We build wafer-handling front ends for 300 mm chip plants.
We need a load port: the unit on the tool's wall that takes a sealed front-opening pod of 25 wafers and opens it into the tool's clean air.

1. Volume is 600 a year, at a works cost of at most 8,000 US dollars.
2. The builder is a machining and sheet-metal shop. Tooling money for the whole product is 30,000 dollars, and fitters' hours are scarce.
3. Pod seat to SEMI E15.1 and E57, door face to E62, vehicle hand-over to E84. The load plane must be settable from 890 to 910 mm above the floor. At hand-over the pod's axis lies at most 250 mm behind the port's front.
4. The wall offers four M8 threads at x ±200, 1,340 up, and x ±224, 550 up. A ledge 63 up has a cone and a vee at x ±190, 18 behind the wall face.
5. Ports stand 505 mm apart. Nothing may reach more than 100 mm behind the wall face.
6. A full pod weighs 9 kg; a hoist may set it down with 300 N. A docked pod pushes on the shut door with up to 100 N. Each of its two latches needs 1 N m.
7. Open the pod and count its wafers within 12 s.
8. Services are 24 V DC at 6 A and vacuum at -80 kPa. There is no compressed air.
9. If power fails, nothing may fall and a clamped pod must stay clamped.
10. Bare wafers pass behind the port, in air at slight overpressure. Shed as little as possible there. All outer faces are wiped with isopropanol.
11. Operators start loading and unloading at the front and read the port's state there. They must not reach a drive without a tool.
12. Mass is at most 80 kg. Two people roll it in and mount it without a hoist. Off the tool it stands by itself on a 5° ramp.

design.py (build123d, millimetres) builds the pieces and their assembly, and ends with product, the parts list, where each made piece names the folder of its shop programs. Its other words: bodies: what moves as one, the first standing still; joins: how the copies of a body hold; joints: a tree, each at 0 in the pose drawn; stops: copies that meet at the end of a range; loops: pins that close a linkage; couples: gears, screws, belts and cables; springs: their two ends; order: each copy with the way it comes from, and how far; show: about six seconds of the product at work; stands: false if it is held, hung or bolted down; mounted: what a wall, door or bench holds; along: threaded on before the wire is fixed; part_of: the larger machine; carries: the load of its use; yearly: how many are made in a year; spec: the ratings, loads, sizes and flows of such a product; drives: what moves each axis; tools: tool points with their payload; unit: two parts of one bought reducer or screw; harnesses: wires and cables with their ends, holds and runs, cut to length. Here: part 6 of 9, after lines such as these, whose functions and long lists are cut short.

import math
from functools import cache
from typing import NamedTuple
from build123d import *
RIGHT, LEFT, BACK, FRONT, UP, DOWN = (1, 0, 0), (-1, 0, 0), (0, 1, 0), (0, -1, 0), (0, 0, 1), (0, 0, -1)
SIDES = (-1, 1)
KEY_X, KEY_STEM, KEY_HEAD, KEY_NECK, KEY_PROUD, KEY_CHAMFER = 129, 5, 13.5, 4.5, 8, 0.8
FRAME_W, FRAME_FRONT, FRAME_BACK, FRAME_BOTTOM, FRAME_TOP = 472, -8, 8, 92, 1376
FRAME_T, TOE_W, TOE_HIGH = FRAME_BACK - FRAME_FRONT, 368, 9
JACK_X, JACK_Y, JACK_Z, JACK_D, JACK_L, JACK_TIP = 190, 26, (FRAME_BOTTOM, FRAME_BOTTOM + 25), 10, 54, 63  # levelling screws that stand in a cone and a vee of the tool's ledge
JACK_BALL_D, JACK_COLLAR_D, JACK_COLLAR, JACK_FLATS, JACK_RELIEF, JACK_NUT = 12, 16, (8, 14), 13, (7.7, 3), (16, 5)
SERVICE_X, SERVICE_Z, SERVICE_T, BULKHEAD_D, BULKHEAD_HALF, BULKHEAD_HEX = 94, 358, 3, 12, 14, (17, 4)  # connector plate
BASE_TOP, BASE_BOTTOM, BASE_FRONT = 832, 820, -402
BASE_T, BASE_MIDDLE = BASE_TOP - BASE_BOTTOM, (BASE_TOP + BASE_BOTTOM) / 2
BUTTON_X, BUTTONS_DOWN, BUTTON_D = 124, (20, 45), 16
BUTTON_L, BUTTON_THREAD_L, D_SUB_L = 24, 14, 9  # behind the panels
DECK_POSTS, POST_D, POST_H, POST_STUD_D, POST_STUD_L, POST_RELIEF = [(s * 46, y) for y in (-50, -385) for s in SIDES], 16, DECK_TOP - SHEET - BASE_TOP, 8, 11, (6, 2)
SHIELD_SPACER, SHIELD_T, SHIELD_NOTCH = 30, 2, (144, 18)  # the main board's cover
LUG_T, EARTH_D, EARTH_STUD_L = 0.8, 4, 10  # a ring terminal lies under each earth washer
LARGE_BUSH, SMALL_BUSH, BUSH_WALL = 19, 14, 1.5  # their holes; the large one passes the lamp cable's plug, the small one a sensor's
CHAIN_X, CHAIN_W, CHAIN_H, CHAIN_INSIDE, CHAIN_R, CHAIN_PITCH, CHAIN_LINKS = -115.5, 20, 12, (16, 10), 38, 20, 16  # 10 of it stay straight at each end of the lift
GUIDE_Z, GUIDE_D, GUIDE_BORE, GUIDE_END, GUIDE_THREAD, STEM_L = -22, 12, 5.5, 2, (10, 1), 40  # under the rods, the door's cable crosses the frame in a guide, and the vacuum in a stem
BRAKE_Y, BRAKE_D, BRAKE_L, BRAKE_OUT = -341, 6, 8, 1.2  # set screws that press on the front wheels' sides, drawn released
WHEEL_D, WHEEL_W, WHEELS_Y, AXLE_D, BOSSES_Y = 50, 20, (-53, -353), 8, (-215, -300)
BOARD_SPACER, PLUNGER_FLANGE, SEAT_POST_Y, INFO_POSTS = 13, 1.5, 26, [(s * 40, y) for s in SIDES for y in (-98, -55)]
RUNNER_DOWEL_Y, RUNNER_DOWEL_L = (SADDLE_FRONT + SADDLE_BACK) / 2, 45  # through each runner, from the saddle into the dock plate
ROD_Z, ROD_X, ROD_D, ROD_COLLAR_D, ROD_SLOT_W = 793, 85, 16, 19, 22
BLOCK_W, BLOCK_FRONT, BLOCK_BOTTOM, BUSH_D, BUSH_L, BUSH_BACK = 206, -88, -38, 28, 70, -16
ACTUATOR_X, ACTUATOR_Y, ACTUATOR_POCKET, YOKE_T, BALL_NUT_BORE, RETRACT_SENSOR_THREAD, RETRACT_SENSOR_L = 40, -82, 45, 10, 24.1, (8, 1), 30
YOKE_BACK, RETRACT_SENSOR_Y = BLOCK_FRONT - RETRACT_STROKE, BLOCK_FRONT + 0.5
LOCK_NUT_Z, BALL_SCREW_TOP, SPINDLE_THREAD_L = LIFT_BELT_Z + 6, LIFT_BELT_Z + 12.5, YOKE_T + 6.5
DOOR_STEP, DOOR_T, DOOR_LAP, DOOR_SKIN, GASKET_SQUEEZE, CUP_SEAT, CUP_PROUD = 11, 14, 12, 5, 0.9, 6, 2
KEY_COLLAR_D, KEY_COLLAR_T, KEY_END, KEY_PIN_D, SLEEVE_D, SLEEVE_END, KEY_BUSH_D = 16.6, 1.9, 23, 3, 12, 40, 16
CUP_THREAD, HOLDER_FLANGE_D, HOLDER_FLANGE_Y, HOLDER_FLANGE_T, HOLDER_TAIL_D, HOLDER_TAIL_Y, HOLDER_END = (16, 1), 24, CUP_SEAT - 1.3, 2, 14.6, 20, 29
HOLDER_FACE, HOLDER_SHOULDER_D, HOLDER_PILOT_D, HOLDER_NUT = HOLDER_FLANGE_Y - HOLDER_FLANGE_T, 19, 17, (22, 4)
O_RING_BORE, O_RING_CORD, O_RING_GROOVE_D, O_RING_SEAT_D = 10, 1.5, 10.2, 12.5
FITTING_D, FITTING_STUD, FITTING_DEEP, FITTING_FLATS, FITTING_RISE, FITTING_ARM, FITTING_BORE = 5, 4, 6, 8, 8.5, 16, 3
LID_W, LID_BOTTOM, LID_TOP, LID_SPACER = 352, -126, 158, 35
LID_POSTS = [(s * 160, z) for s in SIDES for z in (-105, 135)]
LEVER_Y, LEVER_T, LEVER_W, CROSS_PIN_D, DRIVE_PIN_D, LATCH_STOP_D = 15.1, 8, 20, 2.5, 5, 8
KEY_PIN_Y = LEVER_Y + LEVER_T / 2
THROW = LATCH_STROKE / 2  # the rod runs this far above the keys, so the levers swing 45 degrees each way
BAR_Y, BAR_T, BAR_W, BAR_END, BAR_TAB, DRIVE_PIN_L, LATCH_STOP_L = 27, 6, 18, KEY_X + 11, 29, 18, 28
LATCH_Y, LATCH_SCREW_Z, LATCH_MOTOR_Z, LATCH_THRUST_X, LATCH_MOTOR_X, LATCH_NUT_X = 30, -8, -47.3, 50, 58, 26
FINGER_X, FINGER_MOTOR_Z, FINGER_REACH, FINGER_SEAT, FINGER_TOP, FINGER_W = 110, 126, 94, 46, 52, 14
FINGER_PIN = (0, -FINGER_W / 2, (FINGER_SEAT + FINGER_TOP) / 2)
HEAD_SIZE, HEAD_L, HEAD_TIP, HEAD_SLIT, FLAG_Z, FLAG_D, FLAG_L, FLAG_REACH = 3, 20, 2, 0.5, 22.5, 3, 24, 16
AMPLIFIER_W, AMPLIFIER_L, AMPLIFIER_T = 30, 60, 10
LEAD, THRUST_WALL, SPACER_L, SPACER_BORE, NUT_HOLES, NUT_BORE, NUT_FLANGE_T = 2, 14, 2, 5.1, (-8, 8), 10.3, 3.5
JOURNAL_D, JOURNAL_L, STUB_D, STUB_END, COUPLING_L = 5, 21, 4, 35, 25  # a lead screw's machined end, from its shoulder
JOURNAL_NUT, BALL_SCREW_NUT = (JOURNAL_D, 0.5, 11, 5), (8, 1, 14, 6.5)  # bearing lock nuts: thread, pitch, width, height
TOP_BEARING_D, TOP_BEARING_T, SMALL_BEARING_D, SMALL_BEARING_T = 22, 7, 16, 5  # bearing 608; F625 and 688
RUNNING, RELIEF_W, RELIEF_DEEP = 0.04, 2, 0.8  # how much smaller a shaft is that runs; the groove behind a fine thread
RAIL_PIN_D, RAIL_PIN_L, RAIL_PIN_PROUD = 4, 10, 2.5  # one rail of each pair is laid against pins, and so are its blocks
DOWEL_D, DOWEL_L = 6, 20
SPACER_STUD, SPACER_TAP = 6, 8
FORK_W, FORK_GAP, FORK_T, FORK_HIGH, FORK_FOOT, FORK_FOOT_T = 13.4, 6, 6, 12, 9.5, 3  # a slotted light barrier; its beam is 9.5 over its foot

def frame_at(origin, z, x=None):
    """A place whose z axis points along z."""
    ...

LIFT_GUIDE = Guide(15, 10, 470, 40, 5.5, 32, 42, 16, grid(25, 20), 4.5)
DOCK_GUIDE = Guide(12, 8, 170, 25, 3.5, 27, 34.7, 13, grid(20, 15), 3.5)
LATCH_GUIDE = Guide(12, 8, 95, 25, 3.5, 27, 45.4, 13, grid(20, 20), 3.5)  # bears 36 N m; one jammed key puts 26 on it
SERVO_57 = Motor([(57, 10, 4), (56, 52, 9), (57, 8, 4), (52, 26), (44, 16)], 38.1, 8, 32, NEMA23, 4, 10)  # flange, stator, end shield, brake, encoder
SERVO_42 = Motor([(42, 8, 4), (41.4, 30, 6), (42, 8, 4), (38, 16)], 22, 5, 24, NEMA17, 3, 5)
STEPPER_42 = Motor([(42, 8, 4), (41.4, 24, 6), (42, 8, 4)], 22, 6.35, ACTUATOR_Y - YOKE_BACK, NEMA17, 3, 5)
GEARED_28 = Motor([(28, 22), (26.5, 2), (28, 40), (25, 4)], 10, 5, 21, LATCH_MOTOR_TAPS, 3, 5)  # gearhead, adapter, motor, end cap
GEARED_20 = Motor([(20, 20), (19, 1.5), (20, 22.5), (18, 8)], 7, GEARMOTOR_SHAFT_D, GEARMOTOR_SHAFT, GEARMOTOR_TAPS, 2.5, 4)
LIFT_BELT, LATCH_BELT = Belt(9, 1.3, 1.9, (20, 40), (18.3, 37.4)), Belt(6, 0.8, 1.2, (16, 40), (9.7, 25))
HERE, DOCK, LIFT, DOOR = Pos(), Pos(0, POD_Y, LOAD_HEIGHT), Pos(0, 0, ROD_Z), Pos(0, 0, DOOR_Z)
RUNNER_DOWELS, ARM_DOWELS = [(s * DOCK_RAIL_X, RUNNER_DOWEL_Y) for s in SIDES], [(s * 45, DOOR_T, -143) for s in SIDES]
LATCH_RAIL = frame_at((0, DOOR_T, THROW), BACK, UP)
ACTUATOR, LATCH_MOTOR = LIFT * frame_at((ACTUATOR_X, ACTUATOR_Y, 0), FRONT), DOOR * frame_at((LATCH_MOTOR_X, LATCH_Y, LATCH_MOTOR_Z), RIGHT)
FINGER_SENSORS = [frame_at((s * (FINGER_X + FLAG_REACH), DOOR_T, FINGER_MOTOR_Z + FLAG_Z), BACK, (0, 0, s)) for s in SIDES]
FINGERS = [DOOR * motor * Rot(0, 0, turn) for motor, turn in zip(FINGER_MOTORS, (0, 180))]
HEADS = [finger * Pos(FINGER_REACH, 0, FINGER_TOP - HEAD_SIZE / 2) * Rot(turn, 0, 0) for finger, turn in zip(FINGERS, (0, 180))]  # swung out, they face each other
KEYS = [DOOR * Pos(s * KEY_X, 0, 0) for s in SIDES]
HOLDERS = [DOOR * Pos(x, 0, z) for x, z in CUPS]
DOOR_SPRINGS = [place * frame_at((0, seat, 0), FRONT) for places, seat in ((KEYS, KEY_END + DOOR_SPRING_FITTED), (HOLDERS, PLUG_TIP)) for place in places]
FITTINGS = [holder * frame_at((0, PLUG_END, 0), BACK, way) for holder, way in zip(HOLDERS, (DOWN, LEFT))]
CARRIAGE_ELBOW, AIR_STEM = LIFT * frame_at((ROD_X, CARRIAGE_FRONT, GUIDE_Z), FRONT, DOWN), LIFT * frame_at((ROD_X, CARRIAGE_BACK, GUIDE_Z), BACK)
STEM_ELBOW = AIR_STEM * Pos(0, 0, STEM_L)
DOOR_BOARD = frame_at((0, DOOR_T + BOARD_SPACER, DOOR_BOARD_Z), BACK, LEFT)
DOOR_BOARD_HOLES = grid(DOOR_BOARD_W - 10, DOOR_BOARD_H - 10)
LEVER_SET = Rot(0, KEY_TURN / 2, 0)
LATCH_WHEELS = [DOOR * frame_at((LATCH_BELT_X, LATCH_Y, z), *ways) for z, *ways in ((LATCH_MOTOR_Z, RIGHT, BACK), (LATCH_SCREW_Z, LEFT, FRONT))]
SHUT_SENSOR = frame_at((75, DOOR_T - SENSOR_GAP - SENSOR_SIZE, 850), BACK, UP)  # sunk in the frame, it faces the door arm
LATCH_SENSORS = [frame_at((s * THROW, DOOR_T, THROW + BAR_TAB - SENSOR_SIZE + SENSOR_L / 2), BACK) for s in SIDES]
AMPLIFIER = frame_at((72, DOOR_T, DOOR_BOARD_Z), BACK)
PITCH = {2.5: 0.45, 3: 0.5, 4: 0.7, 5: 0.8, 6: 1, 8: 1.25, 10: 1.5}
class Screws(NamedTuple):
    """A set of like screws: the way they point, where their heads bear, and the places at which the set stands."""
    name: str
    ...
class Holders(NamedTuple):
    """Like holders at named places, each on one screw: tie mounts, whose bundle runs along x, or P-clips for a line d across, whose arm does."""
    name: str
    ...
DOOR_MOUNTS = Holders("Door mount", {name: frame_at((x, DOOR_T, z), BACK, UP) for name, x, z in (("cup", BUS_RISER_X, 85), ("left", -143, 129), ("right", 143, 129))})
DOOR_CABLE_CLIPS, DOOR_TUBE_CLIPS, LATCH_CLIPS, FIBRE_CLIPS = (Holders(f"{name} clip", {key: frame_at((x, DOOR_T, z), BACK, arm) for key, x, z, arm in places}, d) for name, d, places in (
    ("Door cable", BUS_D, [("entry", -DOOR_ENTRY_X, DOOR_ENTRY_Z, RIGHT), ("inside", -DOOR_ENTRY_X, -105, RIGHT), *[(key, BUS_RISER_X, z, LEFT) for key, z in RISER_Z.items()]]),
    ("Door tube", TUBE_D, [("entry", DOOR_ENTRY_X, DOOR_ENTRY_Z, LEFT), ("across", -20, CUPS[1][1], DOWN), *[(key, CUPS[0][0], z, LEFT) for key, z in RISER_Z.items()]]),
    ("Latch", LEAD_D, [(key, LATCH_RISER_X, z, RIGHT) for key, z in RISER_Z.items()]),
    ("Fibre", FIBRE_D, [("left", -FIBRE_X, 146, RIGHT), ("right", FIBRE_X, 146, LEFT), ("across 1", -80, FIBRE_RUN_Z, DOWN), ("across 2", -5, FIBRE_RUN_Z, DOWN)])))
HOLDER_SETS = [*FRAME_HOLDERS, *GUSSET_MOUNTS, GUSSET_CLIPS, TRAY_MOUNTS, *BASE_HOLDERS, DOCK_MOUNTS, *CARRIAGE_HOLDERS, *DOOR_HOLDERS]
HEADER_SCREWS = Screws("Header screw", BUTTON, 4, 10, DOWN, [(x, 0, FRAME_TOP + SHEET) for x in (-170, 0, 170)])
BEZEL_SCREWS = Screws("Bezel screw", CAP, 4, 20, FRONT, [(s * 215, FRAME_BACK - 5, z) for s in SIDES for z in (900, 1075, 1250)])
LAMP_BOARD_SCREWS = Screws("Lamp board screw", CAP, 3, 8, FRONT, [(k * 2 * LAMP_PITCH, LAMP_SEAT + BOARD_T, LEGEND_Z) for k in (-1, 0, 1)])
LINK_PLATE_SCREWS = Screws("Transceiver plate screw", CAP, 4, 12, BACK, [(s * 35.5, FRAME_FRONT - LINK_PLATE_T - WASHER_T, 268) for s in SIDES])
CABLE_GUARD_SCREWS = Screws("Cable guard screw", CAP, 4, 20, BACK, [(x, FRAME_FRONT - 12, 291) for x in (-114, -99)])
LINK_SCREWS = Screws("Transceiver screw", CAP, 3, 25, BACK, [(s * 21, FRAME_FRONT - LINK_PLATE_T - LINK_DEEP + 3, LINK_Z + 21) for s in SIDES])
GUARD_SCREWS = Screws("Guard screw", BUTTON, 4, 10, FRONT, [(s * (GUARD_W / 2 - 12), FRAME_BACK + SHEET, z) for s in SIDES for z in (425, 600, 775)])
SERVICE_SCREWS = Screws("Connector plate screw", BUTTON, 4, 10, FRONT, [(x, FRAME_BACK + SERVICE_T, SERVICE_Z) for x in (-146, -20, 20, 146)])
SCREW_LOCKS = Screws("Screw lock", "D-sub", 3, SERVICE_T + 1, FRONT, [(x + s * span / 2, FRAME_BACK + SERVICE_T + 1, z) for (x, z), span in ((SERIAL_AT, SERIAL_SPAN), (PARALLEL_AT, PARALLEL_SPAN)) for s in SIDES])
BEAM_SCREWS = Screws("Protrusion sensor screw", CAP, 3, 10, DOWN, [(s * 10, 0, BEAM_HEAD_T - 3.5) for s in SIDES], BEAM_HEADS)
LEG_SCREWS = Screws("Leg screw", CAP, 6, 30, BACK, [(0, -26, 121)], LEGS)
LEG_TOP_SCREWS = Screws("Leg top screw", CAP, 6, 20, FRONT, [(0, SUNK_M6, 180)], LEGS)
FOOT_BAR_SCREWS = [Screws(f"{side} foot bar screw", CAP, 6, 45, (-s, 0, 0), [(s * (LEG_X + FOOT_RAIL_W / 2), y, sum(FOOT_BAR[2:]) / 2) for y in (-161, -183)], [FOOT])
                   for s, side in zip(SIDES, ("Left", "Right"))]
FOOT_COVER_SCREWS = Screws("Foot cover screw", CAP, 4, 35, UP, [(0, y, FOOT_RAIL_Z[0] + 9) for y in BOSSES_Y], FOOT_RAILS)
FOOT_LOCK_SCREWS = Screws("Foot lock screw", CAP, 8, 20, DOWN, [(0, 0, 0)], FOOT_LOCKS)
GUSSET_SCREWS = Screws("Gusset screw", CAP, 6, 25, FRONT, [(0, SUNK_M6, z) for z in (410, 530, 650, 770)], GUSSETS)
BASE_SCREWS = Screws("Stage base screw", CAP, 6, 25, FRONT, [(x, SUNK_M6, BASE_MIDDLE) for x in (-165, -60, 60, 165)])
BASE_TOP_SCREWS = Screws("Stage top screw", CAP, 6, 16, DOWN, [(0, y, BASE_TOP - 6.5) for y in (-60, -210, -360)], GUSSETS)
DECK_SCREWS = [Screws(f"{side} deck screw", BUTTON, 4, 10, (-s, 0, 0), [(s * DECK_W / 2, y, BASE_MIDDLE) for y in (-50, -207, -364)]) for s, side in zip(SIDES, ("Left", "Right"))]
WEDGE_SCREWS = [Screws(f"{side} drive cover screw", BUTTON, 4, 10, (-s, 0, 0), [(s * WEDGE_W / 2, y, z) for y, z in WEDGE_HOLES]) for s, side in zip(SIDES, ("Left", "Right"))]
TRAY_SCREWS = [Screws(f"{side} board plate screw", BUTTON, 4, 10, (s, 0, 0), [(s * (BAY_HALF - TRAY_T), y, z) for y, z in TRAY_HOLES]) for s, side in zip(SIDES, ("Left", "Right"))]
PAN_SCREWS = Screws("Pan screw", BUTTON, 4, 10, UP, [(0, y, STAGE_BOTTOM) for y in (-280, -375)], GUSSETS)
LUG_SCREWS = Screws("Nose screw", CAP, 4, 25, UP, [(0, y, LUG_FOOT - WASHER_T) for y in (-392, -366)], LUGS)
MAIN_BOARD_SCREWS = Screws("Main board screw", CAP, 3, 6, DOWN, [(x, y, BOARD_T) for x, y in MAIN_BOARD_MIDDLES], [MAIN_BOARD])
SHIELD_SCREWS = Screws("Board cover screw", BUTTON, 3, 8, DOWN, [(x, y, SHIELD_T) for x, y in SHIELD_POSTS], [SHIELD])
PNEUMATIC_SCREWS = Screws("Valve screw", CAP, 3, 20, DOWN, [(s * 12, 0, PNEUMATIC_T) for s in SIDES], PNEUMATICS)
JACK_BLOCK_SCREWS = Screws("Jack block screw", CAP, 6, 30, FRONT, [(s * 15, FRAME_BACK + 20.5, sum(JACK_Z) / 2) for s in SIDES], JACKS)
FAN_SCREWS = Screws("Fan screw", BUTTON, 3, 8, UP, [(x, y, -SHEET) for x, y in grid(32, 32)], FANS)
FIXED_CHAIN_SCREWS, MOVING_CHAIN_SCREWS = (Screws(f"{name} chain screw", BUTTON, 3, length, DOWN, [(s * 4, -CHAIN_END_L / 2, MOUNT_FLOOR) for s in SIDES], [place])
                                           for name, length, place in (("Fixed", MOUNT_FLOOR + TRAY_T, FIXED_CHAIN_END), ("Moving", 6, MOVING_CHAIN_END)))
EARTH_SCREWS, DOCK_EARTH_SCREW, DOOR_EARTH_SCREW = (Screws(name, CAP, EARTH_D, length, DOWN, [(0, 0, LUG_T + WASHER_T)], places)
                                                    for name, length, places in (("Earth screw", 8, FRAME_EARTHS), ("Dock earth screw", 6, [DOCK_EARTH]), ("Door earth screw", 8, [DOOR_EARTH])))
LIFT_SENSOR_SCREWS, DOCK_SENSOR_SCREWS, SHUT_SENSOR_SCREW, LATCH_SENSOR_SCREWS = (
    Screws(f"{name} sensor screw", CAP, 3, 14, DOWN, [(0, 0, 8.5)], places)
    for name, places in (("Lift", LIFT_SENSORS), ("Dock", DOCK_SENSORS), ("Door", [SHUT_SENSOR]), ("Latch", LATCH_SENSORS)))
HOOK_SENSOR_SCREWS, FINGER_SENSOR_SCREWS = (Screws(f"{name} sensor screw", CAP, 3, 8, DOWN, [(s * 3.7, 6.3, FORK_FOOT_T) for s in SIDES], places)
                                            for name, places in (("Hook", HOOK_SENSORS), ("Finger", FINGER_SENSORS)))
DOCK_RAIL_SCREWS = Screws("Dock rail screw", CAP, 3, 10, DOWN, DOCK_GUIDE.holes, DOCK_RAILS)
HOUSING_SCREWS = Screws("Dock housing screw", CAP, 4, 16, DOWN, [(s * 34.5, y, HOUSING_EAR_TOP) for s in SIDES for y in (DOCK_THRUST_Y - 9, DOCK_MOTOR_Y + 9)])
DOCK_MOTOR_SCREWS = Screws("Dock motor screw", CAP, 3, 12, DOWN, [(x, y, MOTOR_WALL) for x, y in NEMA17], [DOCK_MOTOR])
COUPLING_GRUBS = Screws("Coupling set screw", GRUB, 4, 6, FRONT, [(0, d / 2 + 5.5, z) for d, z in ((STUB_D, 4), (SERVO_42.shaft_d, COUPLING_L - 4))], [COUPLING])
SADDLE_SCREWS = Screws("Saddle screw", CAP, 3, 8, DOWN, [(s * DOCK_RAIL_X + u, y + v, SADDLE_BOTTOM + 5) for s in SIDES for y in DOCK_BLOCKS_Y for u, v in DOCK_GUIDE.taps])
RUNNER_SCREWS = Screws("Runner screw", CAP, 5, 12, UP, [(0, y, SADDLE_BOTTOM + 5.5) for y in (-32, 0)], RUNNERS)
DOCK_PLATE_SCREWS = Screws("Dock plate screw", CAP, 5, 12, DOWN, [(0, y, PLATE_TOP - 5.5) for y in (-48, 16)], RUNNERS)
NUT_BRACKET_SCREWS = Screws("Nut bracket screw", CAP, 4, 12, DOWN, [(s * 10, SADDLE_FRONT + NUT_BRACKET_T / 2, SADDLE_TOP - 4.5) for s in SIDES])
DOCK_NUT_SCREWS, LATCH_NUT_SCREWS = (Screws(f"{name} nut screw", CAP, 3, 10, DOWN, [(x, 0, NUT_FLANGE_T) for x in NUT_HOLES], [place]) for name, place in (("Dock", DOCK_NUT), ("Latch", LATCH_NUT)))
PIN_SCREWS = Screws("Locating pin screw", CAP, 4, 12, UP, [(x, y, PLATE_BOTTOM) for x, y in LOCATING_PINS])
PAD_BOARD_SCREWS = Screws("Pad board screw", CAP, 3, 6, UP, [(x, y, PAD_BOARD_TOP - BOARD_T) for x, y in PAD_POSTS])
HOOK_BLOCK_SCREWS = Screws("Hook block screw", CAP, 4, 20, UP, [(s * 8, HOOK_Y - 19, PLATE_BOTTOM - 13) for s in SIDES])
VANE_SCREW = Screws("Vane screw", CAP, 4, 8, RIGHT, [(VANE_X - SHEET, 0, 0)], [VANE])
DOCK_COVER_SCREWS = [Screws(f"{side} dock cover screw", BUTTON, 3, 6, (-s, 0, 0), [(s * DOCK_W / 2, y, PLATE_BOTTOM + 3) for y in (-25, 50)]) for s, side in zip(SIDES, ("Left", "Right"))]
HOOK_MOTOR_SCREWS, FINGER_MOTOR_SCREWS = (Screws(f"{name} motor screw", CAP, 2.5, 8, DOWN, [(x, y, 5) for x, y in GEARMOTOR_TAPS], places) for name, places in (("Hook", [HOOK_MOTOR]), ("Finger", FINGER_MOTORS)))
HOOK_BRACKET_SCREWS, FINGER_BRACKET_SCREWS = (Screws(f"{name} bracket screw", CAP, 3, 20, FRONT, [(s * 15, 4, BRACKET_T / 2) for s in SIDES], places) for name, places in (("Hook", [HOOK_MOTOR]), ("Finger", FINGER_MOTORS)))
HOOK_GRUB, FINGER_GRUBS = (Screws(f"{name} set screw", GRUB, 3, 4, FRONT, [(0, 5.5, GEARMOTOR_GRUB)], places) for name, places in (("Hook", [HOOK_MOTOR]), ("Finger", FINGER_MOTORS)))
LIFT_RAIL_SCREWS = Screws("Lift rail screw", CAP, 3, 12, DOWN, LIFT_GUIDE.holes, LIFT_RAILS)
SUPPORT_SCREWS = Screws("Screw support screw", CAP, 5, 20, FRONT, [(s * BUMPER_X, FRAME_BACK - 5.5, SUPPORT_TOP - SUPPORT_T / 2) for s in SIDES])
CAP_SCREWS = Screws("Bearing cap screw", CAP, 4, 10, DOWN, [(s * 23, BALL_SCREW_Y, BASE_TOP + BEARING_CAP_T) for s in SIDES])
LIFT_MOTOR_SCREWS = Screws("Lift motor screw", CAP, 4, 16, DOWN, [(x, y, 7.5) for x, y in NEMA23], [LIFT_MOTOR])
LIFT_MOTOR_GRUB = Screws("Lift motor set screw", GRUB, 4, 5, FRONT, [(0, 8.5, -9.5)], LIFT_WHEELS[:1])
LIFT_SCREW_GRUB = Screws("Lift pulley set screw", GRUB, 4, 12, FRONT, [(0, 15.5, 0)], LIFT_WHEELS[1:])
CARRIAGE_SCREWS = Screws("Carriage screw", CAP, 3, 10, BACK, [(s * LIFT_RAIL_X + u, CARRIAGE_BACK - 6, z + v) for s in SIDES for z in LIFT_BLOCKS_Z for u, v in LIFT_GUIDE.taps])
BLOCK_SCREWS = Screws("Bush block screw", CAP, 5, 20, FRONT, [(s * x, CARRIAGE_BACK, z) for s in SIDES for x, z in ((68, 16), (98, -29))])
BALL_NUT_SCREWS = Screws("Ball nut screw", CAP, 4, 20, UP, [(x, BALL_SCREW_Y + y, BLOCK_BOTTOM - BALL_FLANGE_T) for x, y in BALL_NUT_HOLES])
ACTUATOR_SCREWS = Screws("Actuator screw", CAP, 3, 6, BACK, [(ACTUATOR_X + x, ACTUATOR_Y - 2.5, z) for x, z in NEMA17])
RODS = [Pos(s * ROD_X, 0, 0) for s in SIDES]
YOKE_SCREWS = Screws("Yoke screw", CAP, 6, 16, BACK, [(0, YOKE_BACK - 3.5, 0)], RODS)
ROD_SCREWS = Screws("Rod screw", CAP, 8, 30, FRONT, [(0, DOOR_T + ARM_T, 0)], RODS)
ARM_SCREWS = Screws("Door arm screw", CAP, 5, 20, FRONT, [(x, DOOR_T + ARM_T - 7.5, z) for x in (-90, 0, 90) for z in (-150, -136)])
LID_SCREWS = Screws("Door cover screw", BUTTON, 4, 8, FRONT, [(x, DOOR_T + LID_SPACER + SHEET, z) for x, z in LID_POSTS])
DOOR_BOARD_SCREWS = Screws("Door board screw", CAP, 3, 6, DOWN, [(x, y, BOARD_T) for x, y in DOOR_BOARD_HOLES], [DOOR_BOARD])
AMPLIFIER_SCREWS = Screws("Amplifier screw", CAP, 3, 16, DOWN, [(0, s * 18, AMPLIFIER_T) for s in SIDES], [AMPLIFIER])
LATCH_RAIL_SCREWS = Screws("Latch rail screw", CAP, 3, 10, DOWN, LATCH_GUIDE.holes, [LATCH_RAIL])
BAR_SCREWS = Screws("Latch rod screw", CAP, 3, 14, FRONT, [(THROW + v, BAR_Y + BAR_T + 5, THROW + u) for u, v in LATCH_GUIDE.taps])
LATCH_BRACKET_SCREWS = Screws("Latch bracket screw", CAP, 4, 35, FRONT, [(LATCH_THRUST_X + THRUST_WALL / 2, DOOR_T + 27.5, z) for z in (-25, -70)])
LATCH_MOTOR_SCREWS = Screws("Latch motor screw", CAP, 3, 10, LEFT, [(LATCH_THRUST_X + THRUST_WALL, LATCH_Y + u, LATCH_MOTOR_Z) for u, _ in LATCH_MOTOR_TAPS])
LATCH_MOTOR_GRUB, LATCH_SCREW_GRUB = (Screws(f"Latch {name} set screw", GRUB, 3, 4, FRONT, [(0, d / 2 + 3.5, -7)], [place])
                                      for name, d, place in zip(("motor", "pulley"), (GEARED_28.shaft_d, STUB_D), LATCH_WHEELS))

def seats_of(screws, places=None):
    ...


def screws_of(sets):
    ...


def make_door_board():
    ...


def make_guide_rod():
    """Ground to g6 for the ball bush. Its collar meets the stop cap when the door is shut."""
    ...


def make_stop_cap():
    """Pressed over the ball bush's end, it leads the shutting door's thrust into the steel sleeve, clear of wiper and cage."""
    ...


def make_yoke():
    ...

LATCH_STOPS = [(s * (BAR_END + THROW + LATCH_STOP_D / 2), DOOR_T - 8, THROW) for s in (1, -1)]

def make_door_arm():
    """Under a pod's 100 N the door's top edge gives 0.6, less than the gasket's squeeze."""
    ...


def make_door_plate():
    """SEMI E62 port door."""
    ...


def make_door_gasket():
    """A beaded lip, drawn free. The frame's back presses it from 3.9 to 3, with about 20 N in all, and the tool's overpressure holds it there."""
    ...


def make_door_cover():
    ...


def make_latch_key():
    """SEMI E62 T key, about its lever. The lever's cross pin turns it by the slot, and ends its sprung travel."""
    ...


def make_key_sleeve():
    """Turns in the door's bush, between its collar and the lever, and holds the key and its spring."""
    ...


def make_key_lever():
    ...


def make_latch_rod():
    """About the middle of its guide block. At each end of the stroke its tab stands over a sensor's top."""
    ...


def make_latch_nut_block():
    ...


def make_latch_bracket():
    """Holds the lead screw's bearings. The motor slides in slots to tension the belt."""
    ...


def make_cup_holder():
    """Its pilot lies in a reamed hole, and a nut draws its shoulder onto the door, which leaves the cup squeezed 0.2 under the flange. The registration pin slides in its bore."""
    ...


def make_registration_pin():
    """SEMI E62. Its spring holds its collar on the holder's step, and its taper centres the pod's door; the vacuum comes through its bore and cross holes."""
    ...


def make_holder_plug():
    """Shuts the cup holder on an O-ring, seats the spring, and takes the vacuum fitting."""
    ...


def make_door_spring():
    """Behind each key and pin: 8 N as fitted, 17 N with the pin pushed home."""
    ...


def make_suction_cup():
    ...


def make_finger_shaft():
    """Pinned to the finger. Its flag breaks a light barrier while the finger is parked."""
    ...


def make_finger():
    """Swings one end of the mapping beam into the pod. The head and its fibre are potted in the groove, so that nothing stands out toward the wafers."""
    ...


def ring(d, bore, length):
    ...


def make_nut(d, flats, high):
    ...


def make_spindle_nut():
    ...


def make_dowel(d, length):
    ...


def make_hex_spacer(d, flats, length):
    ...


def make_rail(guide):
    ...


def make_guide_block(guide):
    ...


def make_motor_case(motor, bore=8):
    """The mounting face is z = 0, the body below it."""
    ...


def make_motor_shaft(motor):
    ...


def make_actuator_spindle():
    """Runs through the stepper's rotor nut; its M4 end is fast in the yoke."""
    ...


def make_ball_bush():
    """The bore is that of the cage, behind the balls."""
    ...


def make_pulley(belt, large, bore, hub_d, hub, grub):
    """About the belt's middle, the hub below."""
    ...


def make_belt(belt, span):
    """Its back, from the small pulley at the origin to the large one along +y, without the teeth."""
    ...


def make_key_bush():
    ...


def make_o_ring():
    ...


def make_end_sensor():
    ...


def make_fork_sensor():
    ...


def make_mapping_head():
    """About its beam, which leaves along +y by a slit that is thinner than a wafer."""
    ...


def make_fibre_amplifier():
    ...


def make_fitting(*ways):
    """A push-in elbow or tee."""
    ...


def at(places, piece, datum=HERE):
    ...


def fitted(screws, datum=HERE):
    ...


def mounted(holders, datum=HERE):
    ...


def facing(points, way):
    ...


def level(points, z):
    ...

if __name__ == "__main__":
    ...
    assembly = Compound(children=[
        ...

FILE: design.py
        *at(facing([(s * ROD_X, BUSH_BACK, 0) for s in SIDES], FRONT), make_ball_bush(), LIFT),  # Ball bush
        *at(RODS, make_stop_cap(), LIFT),  # Stop cap
        ACTUATOR * make_motor_case(STEPPER_42, bore=STEPPER_42.length),  # Retract actuator-1
        ACTUATOR * make_actuator_spindle(),  # Retract spindle-1
        *fitted(ACTUATOR_SCREWS, LIFT),  # Actuator screw
        LIFT * frame_at((ACTUATOR_X, YOKE_BACK - YOKE_T, 0), FRONT) * make_spindle_nut(),  # Spindle nut-1
        LIFT * frame_at((-ACTUATOR_X, RETRACT_SENSOR_Y, 0), BACK) * ring(RETRACT_SENSOR_THREAD[0], 0, RETRACT_SENSOR_L),  # Retract sensor-1
        LIFT * frame_at((-ACTUATOR_X, ACTUATOR_Y, 0), BACK) * make_nut(8, 13, 4),  # Sensor nut-1
        *at(RODS, make_guide_rod(), LIFT),  # Guide rod
        LIFT * make_yoke(),  # Yoke-1
        *fitted(YOKE_SCREWS, LIFT),  # Yoke screw
        *fitted(ROD_SCREWS, LIFT),  # Rod screw

        DOOR * make_door_arm(),  # Door arm-1
        *at(facing([(x, y / 2, z) for x, y, z in ARM_DOWELS], BACK), make_dowel(DOWEL_D, DOWEL_L), DOOR),  # Door dowel
        *fitted(ARM_SCREWS, DOOR),  # Door arm screw
        DOOR * make_door_plate(),  # Door plate-1
        DOOR * make_door_gasket(),  # Door gasket-1
        DOOR * make_door_cover(),  # Door cover-1
        *at(facing([(x, DOOR_T, z) for x, z in LID_POSTS], BACK), make_hex_spacer(4, 7, LID_SPACER), DOOR),  # Door spacer
        *fitted(LID_SCREWS, DOOR),  # Door cover screw
        *at(HOLDERS, make_suction_cup()),  # Suction cup
        *at(HOLDERS, make_cup_holder()),  # Cup holder
        *at([holder * frame_at((0, DOOR_T, 0), BACK) for holder in HOLDERS], make_nut(CUP_THREAD[0], *HOLDER_NUT)),  # Holder nut
        *at(HOLDERS, make_registration_pin()),  # Registration pin
        *at(DOOR_SPRINGS, make_door_spring()),  # Door spring
        *at(HOLDERS, make_holder_plug()),  # Holder plug
        *at([holder * frame_at((0, HOLDER_END - RELIEF_W / 2, 0), BACK) for holder in HOLDERS], make_o_ring()),  # Holder seal
        *at([FITTINGS[0], CARRIAGE_ELBOW, STEM_ELBOW], make_fitting(RIGHT)),  # Elbow
        FITTINGS[1] * make_fitting(LEFT, RIGHT),  # Tee-1
        *at(level(DOOR_BOARD_HOLES, -BOARD_SPACER), make_hex_spacer(3, 5.5, BOARD_SPACER), DOOR * DOOR_BOARD),  # Board spacer
        DOOR * DOOR_BOARD * make_door_board(),  # Door board-1
        *fitted(DOOR_BOARD_SCREWS, DOOR),  # Door board screw
        *at(KEYS, make_key_bush()),  # Key bush
        *at([key * LEVER_SET for key in KEYS], make_key_sleeve()),  # Key sleeve
        *at([key * LEVER_SET for key in KEYS], make_latch_key()),  # Latch key
        *at([key * LEVER_SET for key in KEYS], make_key_lever()),  # Key lever
        *at([key * LEVER_SET * frame_at((-LEVER_W / 2, KEY_PIN_Y, 0), RIGHT) for key in KEYS], make_dowel(KEY_PIN_D, LEVER_W)),  # Key pin
        DOOR * LATCH_RAIL * make_rail(LATCH_GUIDE),  # Latch rail-1
        *fitted(LATCH_RAIL_SCREWS, DOOR),  # Latch rail screw
        DOOR * Pos(THROW, 0, 0) * LATCH_RAIL * make_guide_block(LATCH_GUIDE),  # Latch block-1
        DOOR * Pos(THROW, 0, THROW) * make_latch_rod(),  # Latch rod-1
        *at(facing([(THROW + s * KEY_X, BAR_Y + BAR_T, THROW) for s in SIDES], FRONT), make_dowel(DRIVE_PIN_D, DRIVE_PIN_L), DOOR),  # Drive pin
        *at(facing(LATCH_STOPS, BACK), make_dowel(LATCH_STOP_D, LATCH_STOP_L), DOOR),  # Latch stop
        DOOR * make_latch_nut_block(),  # Latch nut block-1
        *fitted(BAR_SCREWS, DOOR),  # Latch rod screw
        *fitted(LATCH_NUT_SCREWS, DOOR),  # Latch nut screw
        DOOR * make_latch_bracket(),  # Latch bracket-1
        *fitted(LATCH_BRACKET_SCREWS, DOOR),  # Latch bracket screw

        LATCH_MOTOR * make_motor_case(GEARED_28),  # Latch motor-1
        LATCH_MOTOR * make_motor_shaft(GEARED_28),  # Latch motor shaft-1
        *fitted(LATCH_MOTOR_SCREWS, DOOR),  # Latch motor screw
        LATCH_WHEELS[0] * make_pulley(LATCH_BELT, False, GEARED_28.shaft_d, 13, 10, LATCH_MOTOR_GRUB),  # Latch motor pulley-1
        LATCH_WHEELS[1] * make_pulley(LATCH_BELT, True, STUB_D, 13, 10, LATCH_SCREW_GRUB),  # Latch pulley-1
        *fitted(LATCH_MOTOR_GRUB),  # Latch motor set screw
        *fitted(LATCH_SCREW_GRUB),  # Latch pulley set screw
        LATCH_WHEELS[0] * make_belt(LATCH_BELT, LATCH_SCREW_Z - LATCH_MOTOR_Z),  # Latch belt-1
        *at(LATCH_SENSORS, make_end_sensor(), DOOR),  # Latch sensor
        *fitted(LATCH_SENSOR_SCREWS, DOOR),  # Latch sensor screw
        *at(FINGERS, make_finger_shaft()),  # Finger shaft
        *at([finger * frame_at((-FLAG_REACH - FORK_T / 2, 0, FLAG_Z), RIGHT) for finger in FINGERS], make_dowel(FLAG_D, FLAG_L)),  # Finger flag
        *at(FINGERS, make_finger()),  # Finger
        *at([finger * frame_at(FINGER_PIN, BACK) for finger in FINGERS], make_dowel(CROSS_PIN_D, FINGER_W)),  # Finger pin
        *at(HEADS, make_mapping_head()),  # Mapping head
        DOOR * AMPLIFIER * make_fibre_amplifier(),  # Fibre amplifier-1
        *fitted(AMPLIFIER_SCREWS, DOOR),  # Amplifier screw
        *at(FINGER_SENSORS, make_fork_sensor(), DOOR),  # Finger sensor
        *fitted(FINGER_SENSOR_SCREWS, DOOR),  # Finger sensor screw
        *fitted(FINGER_MOTOR_SCREWS, DOOR),  # Finger motor screw
        *fitted(FINGER_BRACKET_SCREWS, DOOR),  # Finger bracket screw
        *fitted(FINGER_GRUBS, DOOR),  # Finger set screw
        *mounted(DOOR_MOUNTS, DOOR),  # Door mount
        *fitted(DOOR_MOUNTS.screws, DOOR),  # Door mount screw
        *mounted(DOOR_CABLE_CLIPS, DOOR),  # Door cable clip
        *fitted(DOOR_CABLE_CLIPS.screws, DOOR),  # Door cable clip screw
        *mounted(DOOR_TUBE_CLIPS, DOOR),  # Door tube clip
        *fitted(DOOR_TUBE_CLIPS.screws, DOOR),  # Door tube clip screw
        *mounted(LATCH_CLIPS, DOOR),  # Latch clip
        *fitted(LATCH_CLIPS.screws, DOOR),  # Latch clip screw
        *mounted(FIBRE_CLIPS, DOOR),  # Fibre clip
        *fitted(FIBRE_CLIPS.screws, DOOR),  # Fibre clip screw
        *fitted(DOOR_EARTH_SCREW, DOOR),  # Door earth screw
    ])


# The product

def copies(*items):
    """Names of copies from "Name-2", "Name" (its only copy), ("Name", count) or a set of screws or holders."""
    names = []
    for item in items:
        if isinstance(item, (Screws, Holders)):
            names += item.copies
        elif isinstance(item, tuple):
            names += [f"{item[0]}-{k + 1}" for k in range(item[1])]
        else:
            names.append(item if item[-1].isdigit() or item[0] == "@" else f"{item}-1")
    return names


def made(material, finish, *names):
    return {name: {"folder": name.lower().replace(" ", "_"), "material": material, "finish": finish} for name in names}


def bought(what, finish, grams, material="stainless steel 304"):
    return {"bought": what, "finish": finish, "material": material, "grams": grams}


def thread(d, start, way, length, male=False, pitch=None):
    return {"male": male, "d": d, "pitch": pitch or PITCH[d], "from": tuple(start), "to": tuple(Vector(start) + Vector(way) * length)}


def tapped(points, z, d, depth):
    return [thread(d, (x, y, z), DOWN, depth) for x, y in points]


def flange_taps(motor):
    return tapped(motor.taps, 0, motor.tap_d, motor.tap_depth)


def fine(size, x, start, end, z, male=False):
    """A fine thread along y."""
    return thread(size[0], (x, start, z), BACK, end - start, male, size[1])


def spring(copy, place, length, fixed, moving):
    return {"copy": copy, "from": [fixed, tuple(place.position)], "to": [moving, tuple((place * Pos(0, 0, length)).position)]}


def joined(how, first, second):
    """Joins copy to copy; where the second side has fewer, each of these takes an equal share of the first."""
    first, second = copies(first), copies(second)
    return [[name, second[k * len(second) // len(first)], how] for k, name in enumerate(first)]


def joint(name, kind, on, moves, place, axis, travel=None, **more):
    return {"name": name, "type": kind, "on": on, "moves": moves, "at": tuple(place.position), "axis": tuple(axis), **({"range": [0, travel]} if travel else {}), **more}


def stop(name, value, *pair):
    return {"joint": name, "at": value, "between": copies(*pair)}


def start(*items):
    return {"put": copies(*items)}


def put(way, travel, *items):
    return {"put": copies(*items), "from": tuple(way), "travel": travel}


def driven(*sets):
    return [put(Plane(seats_of(screws)[0]).z_dir, screws.length + 12, screws) for screws in sets]


def clipped(*sets):
    return [step for holders in sets for step in (put(Plane(holders.screws.places[0]).z_dir, 15, holders), *driven(holders.screws))]


def group(name, *steps):
    return {"group": name, "steps": list(steps)}


ALUMINIUM, STAINLESS, HARD_STAINLESS = "aluminium 6061-T6", "stainless steel 304", "stainless steel 440C"
BLACK_ANODISED, CLEAR_ANODISED, GREY_PAINT, GREY_PLASTIC, MIRROR = "#2b2631 anodised aluminium", "aluminium", "#3a393f paint", "#3a393f plastic", "chrome"
LIFT_RAIL, DOCK_RAIL, LATCH_RAIL_UNIT = "miniature linear guide 15 x 470 with two blocks", "miniature linear guide 12 x 170 with two blocks", "miniature linear guide 12 x 95 with one long block"
LIFT_SERVO, DOCK_SERVO = "servo motor NEMA 23, 24 V 60 W, 0.19 N m, with encoder and spring brake", "servo motor NEMA 17, 24 V 30 W, 0.12 N m, with encoder"
LATCH_GEARMOTOR, SMALL_GEARMOTOR = "gear motor 28 mm, 24 V 10 W, 0.05 N m at 1800 rpm", "gear motor 20 mm, 24 V 3 W, 0.5 N m at 20 rpm, with encoder"
STEPPER, PUSH_BUTTON = "linear stepper actuator NEMA 17, 24 V 9 W, 130 N", "push button 16 mm, 24 V"
BALL_SCREW, LEAD_SCREW = "ball screw 12 x 5 with flanged nut, ends machined", "lead screw Tr8x2 with flanged nut, end machined"
ENERGY_CHAIN = f"energy chain for clean rooms, snap-open, {CHAIN_INSIDE[0]} x {CHAIN_INSIDE[1]} inside, radius {CHAIN_R}, {CHAIN_LINKS} links, with end brackets"

SCREW_SETS = [
    HEADER_SCREWS, BEZEL_SCREWS, LAMP_BOARD_SCREWS, LINK_PLATE_SCREWS, LINK_SCREWS, GUARD_SCREWS, SERVICE_SCREWS, BEAM_SCREWS, SHUT_SENSOR_SCREW,
    LEG_SCREWS, LEG_TOP_SCREWS, *FOOT_BAR_SCREWS, FOOT_COVER_SCREWS, GUSSET_SCREWS, BASE_SCREWS, BASE_TOP_SCREWS, *DECK_SCREWS, *WEDGE_SCREWS, *TRAY_SCREWS, PAN_SCREWS,
    LUG_SCREWS, MAIN_BOARD_SCREWS, PNEUMATIC_SCREWS, LIFT_SENSOR_SCREWS, DOCK_SENSOR_SCREWS, LATCH_SENSOR_SCREWS, DOCK_RAIL_SCREWS, HOUSING_SCREWS, DOCK_MOTOR_SCREWS, COUPLING_GRUBS,
    SADDLE_SCREWS, RUNNER_SCREWS, DOCK_PLATE_SCREWS, NUT_BRACKET_SCREWS, DOCK_NUT_SCREWS, LATCH_NUT_SCREWS, PIN_SCREWS, PAD_BOARD_SCREWS, HOOK_BLOCK_SCREWS, *DOCK_COVER_SCREWS,
    HOOK_MOTOR_SCREWS, FINGER_MOTOR_SCREWS, HOOK_BRACKET_SCREWS, FINGER_BRACKET_SCREWS, HOOK_GRUB, FINGER_GRUBS, LIFT_RAIL_SCREWS, SUPPORT_SCREWS, CAP_SCREWS, LIFT_MOTOR_SCREWS,
    LIFT_MOTOR_GRUB, LIFT_SCREW_GRUB, CARRIAGE_SCREWS, BLOCK_SCREWS, BALL_NUT_SCREWS, ACTUATOR_SCREWS, YOKE_SCREWS, ROD_SCREWS, ARM_SCREWS, LID_SCREWS, DOOR_BOARD_SCREWS, LATCH_RAIL_SCREWS,
    BAR_SCREWS, LATCH_BRACKET_SCREWS, LATCH_MOTOR_SCREWS, LATCH_MOTOR_GRUB, LATCH_SCREW_GRUB,
    JACK_BLOCK_SCREWS, FAN_SCREWS, FIXED_CHAIN_SCREWS, MOVING_CHAIN_SCREWS, *screws_of(HOLDER_SETS), EARTH_SCREWS, DOCK_EARTH_SCREW, DOOR_EARTH_SCREW,
    SHIELD_SCREWS, VANE_SCREW, HOOK_SENSOR_SCREWS, FINGER_SENSOR_SCREWS, FOOT_LOCK_SCREWS, AMPLIFIER_SCREWS, CABLE_GUARD_SCREWS]

PIECES = {
    **made(ALUMINIUM, BLACK_ANODISED, "Frame plate", "Door plate", "Door arm", "Transceiver plate", "Cable guard", "Finger", "Foot rail", "Foot bar"),
    **made(ALUMINIUM, GREY_PAINT, "Bezel", "Lamp strip"),
    **made(ALUMINIUM, CLEAR_ANODISED, "Leg", "Gusset", "Stage base", "Dock drive housing", "Saddle", "Runner", "Nut bracket", "Dock plate", "Hook block",
           "Motor bracket", "Screw support", "Carriage", "Bush block", "Yoke", "Latch rod", "Latch nut block", "Latch bracket", "Jack block", "Nose lug"),
    **made("silicone", "black rubber", "Door gasket"),
    **made("aluminium 5052-H32", GREY_PAINT, "Header"),
    **made("aluminium 5052-H32", BLACK_ANODISED, "Door cover"),
    **made(STAINLESS, MIRROR, "Deck", "Dock cover", "Drive cover"),
    **made(STAINLESS, "stainless steel", "Rear guard", "Connector plate", "Pan", "Board plate", "Bearing cap", "Hook", "Hook shaft", "Registration pin", "Bearing spacer",
           "Hook vane", "Key sleeve", "Holder plug", "Finger shaft", "Jack screw", "Stop cap"),
    **made(HARD_STAINLESS, "stainless steel", "Locating pin", "Guide rod"),
    **made("stainless steel 17-4PH", "stainless steel", "Latch key"),  # aged to H900: its stem bears the drive's whole 8 N m in a jammed latch
    **made("phosphor bronze", "bronze", "Key lever"),
    **made("ABS", GREY_PLASTIC, "Nose"),
    **made("ABS", "#252527 plastic", "Foot cover", "Foot boss"),
    **made("PC", GREY_PLASTIC, "Pad film", "Button film"),
    **made("PEEK", "#cfc9a2 plastic", "Cup holder"),
    **made("PC", "clear", "Board cover"),
    **made("acetal (POM)", "white plastic", "Plunger", "Line guide", "Deck post"),
    **made(STAINLESS, "stainless steel", "Plunger spring", "Door spring"),
    **made("silicone", "#d8d8cc rubber", "Suction cup"),
    **made("FR4", "green plastic", "Lamp board", "Main board", "Seat board", "Info board", "Door board"),
    **{screws.name: {"bought": f"{screws.kind} M{screws.d}x{screws.length}", "finish": "stainless steel"} for screws in SCREW_SETS},
    **{name: {"bought": size, "finish": "stainless steel"} for name, size in {
        "Transceiver washer": "ISO7089 M4", "Pivot pin": "ISO2338 10x35", "Tilt pin": "ISO2338 6x35", "Axle": "ISO2338 8x35", "Dock stop": "ISO2338 8x30",
        "Hook pin": "ISO2338 2.5x16", "Key pin": f"ISO2338 {KEY_PIN_D}x{LEVER_W}", "Drive pin": f"ISO2338 {DRIVE_PIN_D}x{DRIVE_PIN_L}", "Latch stop": f"ISO2338 {LATCH_STOP_D}x{LATCH_STOP_L}",
        "Sensor nut": "ISO4035 M8x1", "Spindle nut": "ISO10511 M4", "Earth nut": "ISO4032 M4", "Jack nut": f"ISO4035 M{JACK_D}", "Standoff": "STANDOFF M3x10", "Cover stud": "STUD M3x10",
        "Earth stud": f"STUD M{EARTH_D}x{EARTH_STUD_L}", "Stud washer": "ISO7089 M4", "Earth washer": "ISO7089 M4", "Nose washer": "ISO7089 M4", "Finger pin": f"ISO2338 {CROSS_PIN_D}x{FINGER_W}", "Finger flag": f"ISO2338 {FLAG_D}x{FLAG_L}",
        **{f"{name} dowel": f"ISO2338 {DOWEL_D}x{length}" for name, length in (("Stage", DOWEL_L), ("Door", DOWEL_L), ("Runner", RUNNER_DOWEL_L))},
        **{f"{name} pin": f"ISO2338 {RAIL_PIN_D}x{RAIL_PIN_L}" for name in ("Dock rail", "Lift rail", "Dock block", "Lift block", "Hanger")}}.items()},
    "Holder seal": {"bought": f"ORING {O_RING_BORE}x{O_RING_CORD}", "material": "rubber FKM"},
    **{f"{name} bearing {part}": {"bought": f"BEARING {size}"} for name, size in (("Top", 608), ("Bottom", 688)) for part in ("outer", "inner")},
    **{f"Thrust bearing {part}": bought("flanged ball bearing F625, 5 x 16 x 5", "steel", grams, HARD_STAINLESS) for part, grams in (("outer", 4), ("inner", 1.4))},
    **{f"{colour.title()} lamp": bought(f"LED lamp 10 mm {colour}, 20 mA", f"{look} plastic", 1, "acrylic") for colour, look in (("yellow", "#c8b43c"), ("green", "#23452e"), ("orange", "#d9822b"), ("white", "#c9cbd0"))},
    **{name: bought(f"bearing lock nut M{d} x {pitch} with set screw, {width} x {high}", "blackened steel", grams, "steel C45")
       for name, (d, pitch, width, high), grams in (("Bearing nut", JOURNAL_NUT, 4), ("Lock nut", BALL_SCREW_NUT, 7))},
    "Panel nut": bought(f"panel nut {BULKHEAD_D} x 1", "nickel", 4.5, "brass C360"),
    "Holder nut": bought(f"panel nut {CUP_THREAD[0]} x {CUP_THREAD[1]}, {HOLDER_NUT[0]} across flats", "nickel", 7, "brass C360"),
    "Screw lock": bought("D-sub screw lock, 4-40 UNC with M3 stud", "nickel", 0.9, "brass C360"),
    "Transceiver": bought("optical 8-bit hand-over transceiver (SEMI E84), 24 V 2 W", "black plastic", 80, "PC"),
    "Transceiver plug": bought("blanking plug 8 mm", "grey plastic", 1, "PP"),
    "Power socket": bought("panel connector M12, 24 V 12 A, 3 poles", "nickel", 20, "brass C360"),
    "Vacuum bulkhead": bought("push-in reducing bulkhead, 6 mm to 4 mm tube", "nickel", 18, "brass C360"),
    "Serial socket": bought("D-sub socket, 9 poles", "nickel", 7),
    "Interlock socket": bought("D-sub socket, 25 poles", "nickel", 13),
    "Protrusion sensor": bought("through-beam sensor head, 24 V", "black plastic", 8, "PC"),
    **{f"{name} sensor": bought("inductive sensor 12 x 12 x 28, top sensing, 2 mm on all metals (factor 1), 24 V", "black plastic", 10, "PBT-GF30") for name in ("Door", "Dock", "Lift", "Latch")},
    **{f"{name} sensor": bought("slotted light barrier, gap 6, 24 V", "black plastic", 2, "PBT-GF30") for name in ("Hook", "Finger")},
    "Retract sensor": bought("inductive sensor, barrel 8 x 30, flush, 2 mm on all metals (factor 1), 24 V", "stainless steel", 9),
    "Presence sensor": bought("reflective light sensor, barrel 12 x 24, 24 V", "white plastic", 6, "PC"),
    "Mapping head": bought(f"through-beam fibre head for wafer mapping, side view, {HEAD_SIZE} x {HEAD_SIZE} x {HEAD_L}, slit {HEAD_SLIT}", "stainless steel", 1),
    "Fibre amplifier": bought(f"fibre sensor amplifier {AMPLIFIER_W} x {AMPLIFIER_T} x {AMPLIFIER_L}, pulsed light, set threshold, PNP, 24 V 1 W", "black plastic", 22, "PC"),
    "Wheel": bought(f"wheel {WHEEL_D} x {WHEEL_W}, polyurethane tread, plain bore {AXLE_D}, 40 kg", "dark grey plastic", 45, "PA6"),
    "Wheel brake": bought(f"brass-tipped set screw M{BRAKE_D} x {BRAKE_L}", "stainless steel", 1.5),
    "Button body": bought(PUSH_BUTTON, GREY_PLASTIC, 7, "PC"),
    "Button cap": bought(PUSH_BUTTON, "white plastic", 1, "PC"),
    "Button nut": bought("panel nut 16 x 1", "black plastic", 0.5, "PA6"),
    "Vacuum valve": bought("3/2 solenoid valve for vacuum, 24 V 1.5 W", "light grey plastic", 40, "PBT-GF30"),
    "Vacuum switch": bought("vacuum switch 0 to -100 kPa, 24 V", "light grey plastic", 25, "PBT-GF30"),
    "Elbow": bought("push-in elbow M5 for 4 mm tube", "nickel", 6, "brass C360"),
    "Door socket": bought("panel socket M8, 6 poles, 30 V 2 A, with solder cups", "nickel", 6, "brass C360"),
    "Air stem": bought(f"extension nipple M5 x {STEM_L}, male-female", "nickel", 8, "brass C360"),
    "Tee": bought("push-in tee M5 for 4 mm tube", "nickel", 8, "brass C360"),
    "Board spacer": bought("hexagon spacer M3 x 13, male-female", "stainless steel", 2.5),
    "Cover spacer": bought(f"hexagon spacer M3 x {SHIELD_SPACER}, male-female", "stainless steel", 6),
    "Door spacer": bought("hexagon spacer M4 x 35, male-female", "stainless steel", 11),
    "Cover grommet": bought("self-adhesive edge grommet for 1.5 mm sheet", "black rubber", 0.6, "silicone"),
    **{f"{name} bush": bought(f"cable grommet {hole - 2 * BUSH_WALL:g} x {hole} x {length:g}", "black rubber", grams, "silicone") for name, hole, length, grams in (
        ("Wire", LARGE_BUSH, FRAME_T, 1.8), ("Stage", LARGE_BUSH, BASE_T, 1.4), ("Emitter", SMALL_BUSH, FRAME_T, 1.3), ("Sensor", SMALL_BUSH, SHUT_SENSOR.position.Y - FRAME_FRONT, 0.8))},
    "Fan": bought("fan 40 x 40 x 10, 24 V 1.2 W, with M3 inserts", "black plastic", 15, "PBT-GF30"),
    "Energy chain": bought(ENERGY_CHAIN, "black plastic", 26, "PA6"), "Chain end": bought(ENERGY_CHAIN, "black plastic", 1.5, "PA6"),
    **{holders.name: bought(f"P-clip for cable, {holders.d} mm" if holders.d else "cable tie mount for an M3 screw", "black plastic", 0.3 if holders.d else 0.6, "PA6") for holders in HOLDER_SETS},
    "Fan clip": bought("self-adhesive cable clip, 2 mm", "white plastic", 0.4, "PA6"),
    "Bumper": bought("self-adhesive bumper 10 x 5", "black rubber", 0.5, "rubber PU"),
    "Dock rail": bought(DOCK_RAIL, "steel", 110), "Dock block": bought(DOCK_RAIL, "steel", 34),
    "Lift rail": bought(LIFT_RAIL, "steel", 498), "Lift block": bought(LIFT_RAIL, "steel", 59),
    "Latch rail": bought(LATCH_RAIL_UNIT, "steel", 62), "Latch block": bought(LATCH_RAIL_UNIT, "steel", 54),
    "Dock motor": bought(DOCK_SERVO, "black paint", 480), "Dock motor shaft": bought(DOCK_SERVO, "steel", 5),
    "Lift motor": bought(LIFT_SERVO, "black paint", 1300), "Lift motor shaft": bought(LIFT_SERVO, "steel", 15),
    "Latch motor": bought(LATCH_GEARMOTOR, "steel", 170), "Latch motor shaft": bought(LATCH_GEARMOTOR, "steel", 6),
    "Gearmotor": bought(SMALL_GEARMOTOR, "steel", 50), "Gearmotor shaft": bought(SMALL_GEARMOTOR, "steel", 3),
    "Retract actuator": bought(STEPPER, "black paint", 290), "Retract spindle": bought(STEPPER, "steel", 17),
    "Lead screw": bought(LEAD_SCREW, "steel", 36), "Lead nut": bought(LEAD_SCREW, "black plastic", 2, "acetal (POM)"),
    "Ball screw": bought(BALL_SCREW, "steel", 420), "Ball nut": bought(BALL_SCREW, "steel", 120),
    "Coupling": bought("beam coupling 19 x 25, bores 4 and 5", "aluminium", 15, ALUMINIUM),
    "Ball bush": bought("linear ball bush 16 x 28 x 70", "steel", 145),
    "Key bush": bought("flanged plain bush 12 x 16 x 13", "bronze", 9, "sintered bronze"),
    "Lift motor pulley": bought("timing pulley HTD 3M, 20 teeth", "aluminium", 12, ALUMINIUM),
    "Lift pulley": bought("timing pulley HTD 3M, 40 teeth", "aluminium", 36, ALUMINIUM),
    "Latch motor pulley": bought("timing pulley 2 mm, 16 teeth", "aluminium", 4, ALUMINIUM),
    "Latch pulley": bought("timing pulley 2 mm, 40 teeth", "aluminium", 13, ALUMINIUM),
    "Lift belt": bought("timing belt HTD 351-3M-9", "black rubber", 8, "rubber PU"),
    "Latch belt": bought("timing belt 136 x 6, pitch 2", "black rubber", 1, "rubber PU"),
}

FITTING_THREAD = thread(FITTING_D, (0, 0, 0), DOWN, FITTING_STUD, True)
THREADS = {
    "Dock block": tapped(DOCK_GUIDE.taps, DOCK_GUIDE.high, 3, DOCK_GUIDE.tap_depth),
    "Lift block": tapped(LIFT_GUIDE.taps, LIFT_GUIDE.high, 3, LIFT_GUIDE.tap_depth),
    "Latch block": tapped(LATCH_GUIDE.taps, LATCH_GUIDE.high, 3, LATCH_GUIDE.tap_depth),
    "Dock motor": flange_taps(SERVO_42), "Retract actuator": flange_taps(STEPPER_42), "Lift motor": flange_taps(SERVO_57), "Latch motor": flange_taps(GEARED_28), "Gearmotor": flange_taps(GEARED_20),
    "Lift motor pulley": [thread(4, LIFT_MOTOR_GRUB.seats[0], FRONT, 4.5)], "Lift pulley": [thread(4, LIFT_SCREW_GRUB.seats[0], FRONT, 11.5)],
    "Latch motor pulley": [thread(3, LATCH_MOTOR_GRUB.seats[0], FRONT, 3.5)], "Latch pulley": [thread(3, LATCH_SCREW_GRUB.seats[0], FRONT, 3.5)],

    "Ball screw": [thread(BALL_SCREW_NUT[0], (0, 0, BALL_SCREW_TOP - BASE_TOP + TOP_BEARING_T), DOWN, 8.5, True, BALL_SCREW_NUT[1])],
    "Lead screw": [thread(JOURNAL_D, (0, 0, JOURNAL_L), DOWN, JOURNAL_L - THRUST_WALL, True, JOURNAL_NUT[1])],
    **{name: [thread(d, (0, 0, 0), UP, high, False, pitch)] for name, (d, pitch, _, high) in (("Bearing nut", JOURNAL_NUT), ("Lock nut", BALL_SCREW_NUT))},
    "Panel nut": [thread(BULKHEAD_D, (0, 0, 0), UP, BULKHEAD_HEX[1], False, 1)], "Screw lock": [thread(SCREW_LOCKS.d, (0, 0, 0), DOWN, SCREW_LOCKS.length, True)],
    "Retract spindle": [thread(4, (0, 0, STEPPER_42.shaft_l), UP, SPINDLE_THREAD_L, True)],
    **{f"{name} spacer": [thread(d, (0, 0, 0), DOWN, SPACER_STUD, True), thread(d, (0, 0, length), DOWN, SPACER_TAP)]
       for name, d, length in (("Board", 3, BOARD_SPACER), ("Cover", 3, SHIELD_SPACER), ("Door", 4, LID_SPACER))},
    "Jack block": [thread(JACK_D, (0, JACK_Y, JACK_Z[0]), UP, JACK_Z[1] - JACK_Z[0])], "Jack screw": [thread(JACK_D, (0, 0, JACK_L), DOWN, JACK_L - JACK_COLLAR[1] - JACK_RELIEF[1], True)],
    "Stage base": tapped(DECK_POSTS, BASE_TOP, POST_STUD_D, BASE_T), "Deck post": [thread(POST_STUD_D, (0, 0, -POST_STUD_L), UP, POST_STUD_L - POST_RELIEF[1], True)],
    "Button body": [thread(BUTTON_D, (0, 0, 0), DOWN, BUTTON_THREAD_L, True, 1)], "Button nut": [thread(BUTTON_D, (0, 0, 0), UP, 3, False, 1)],
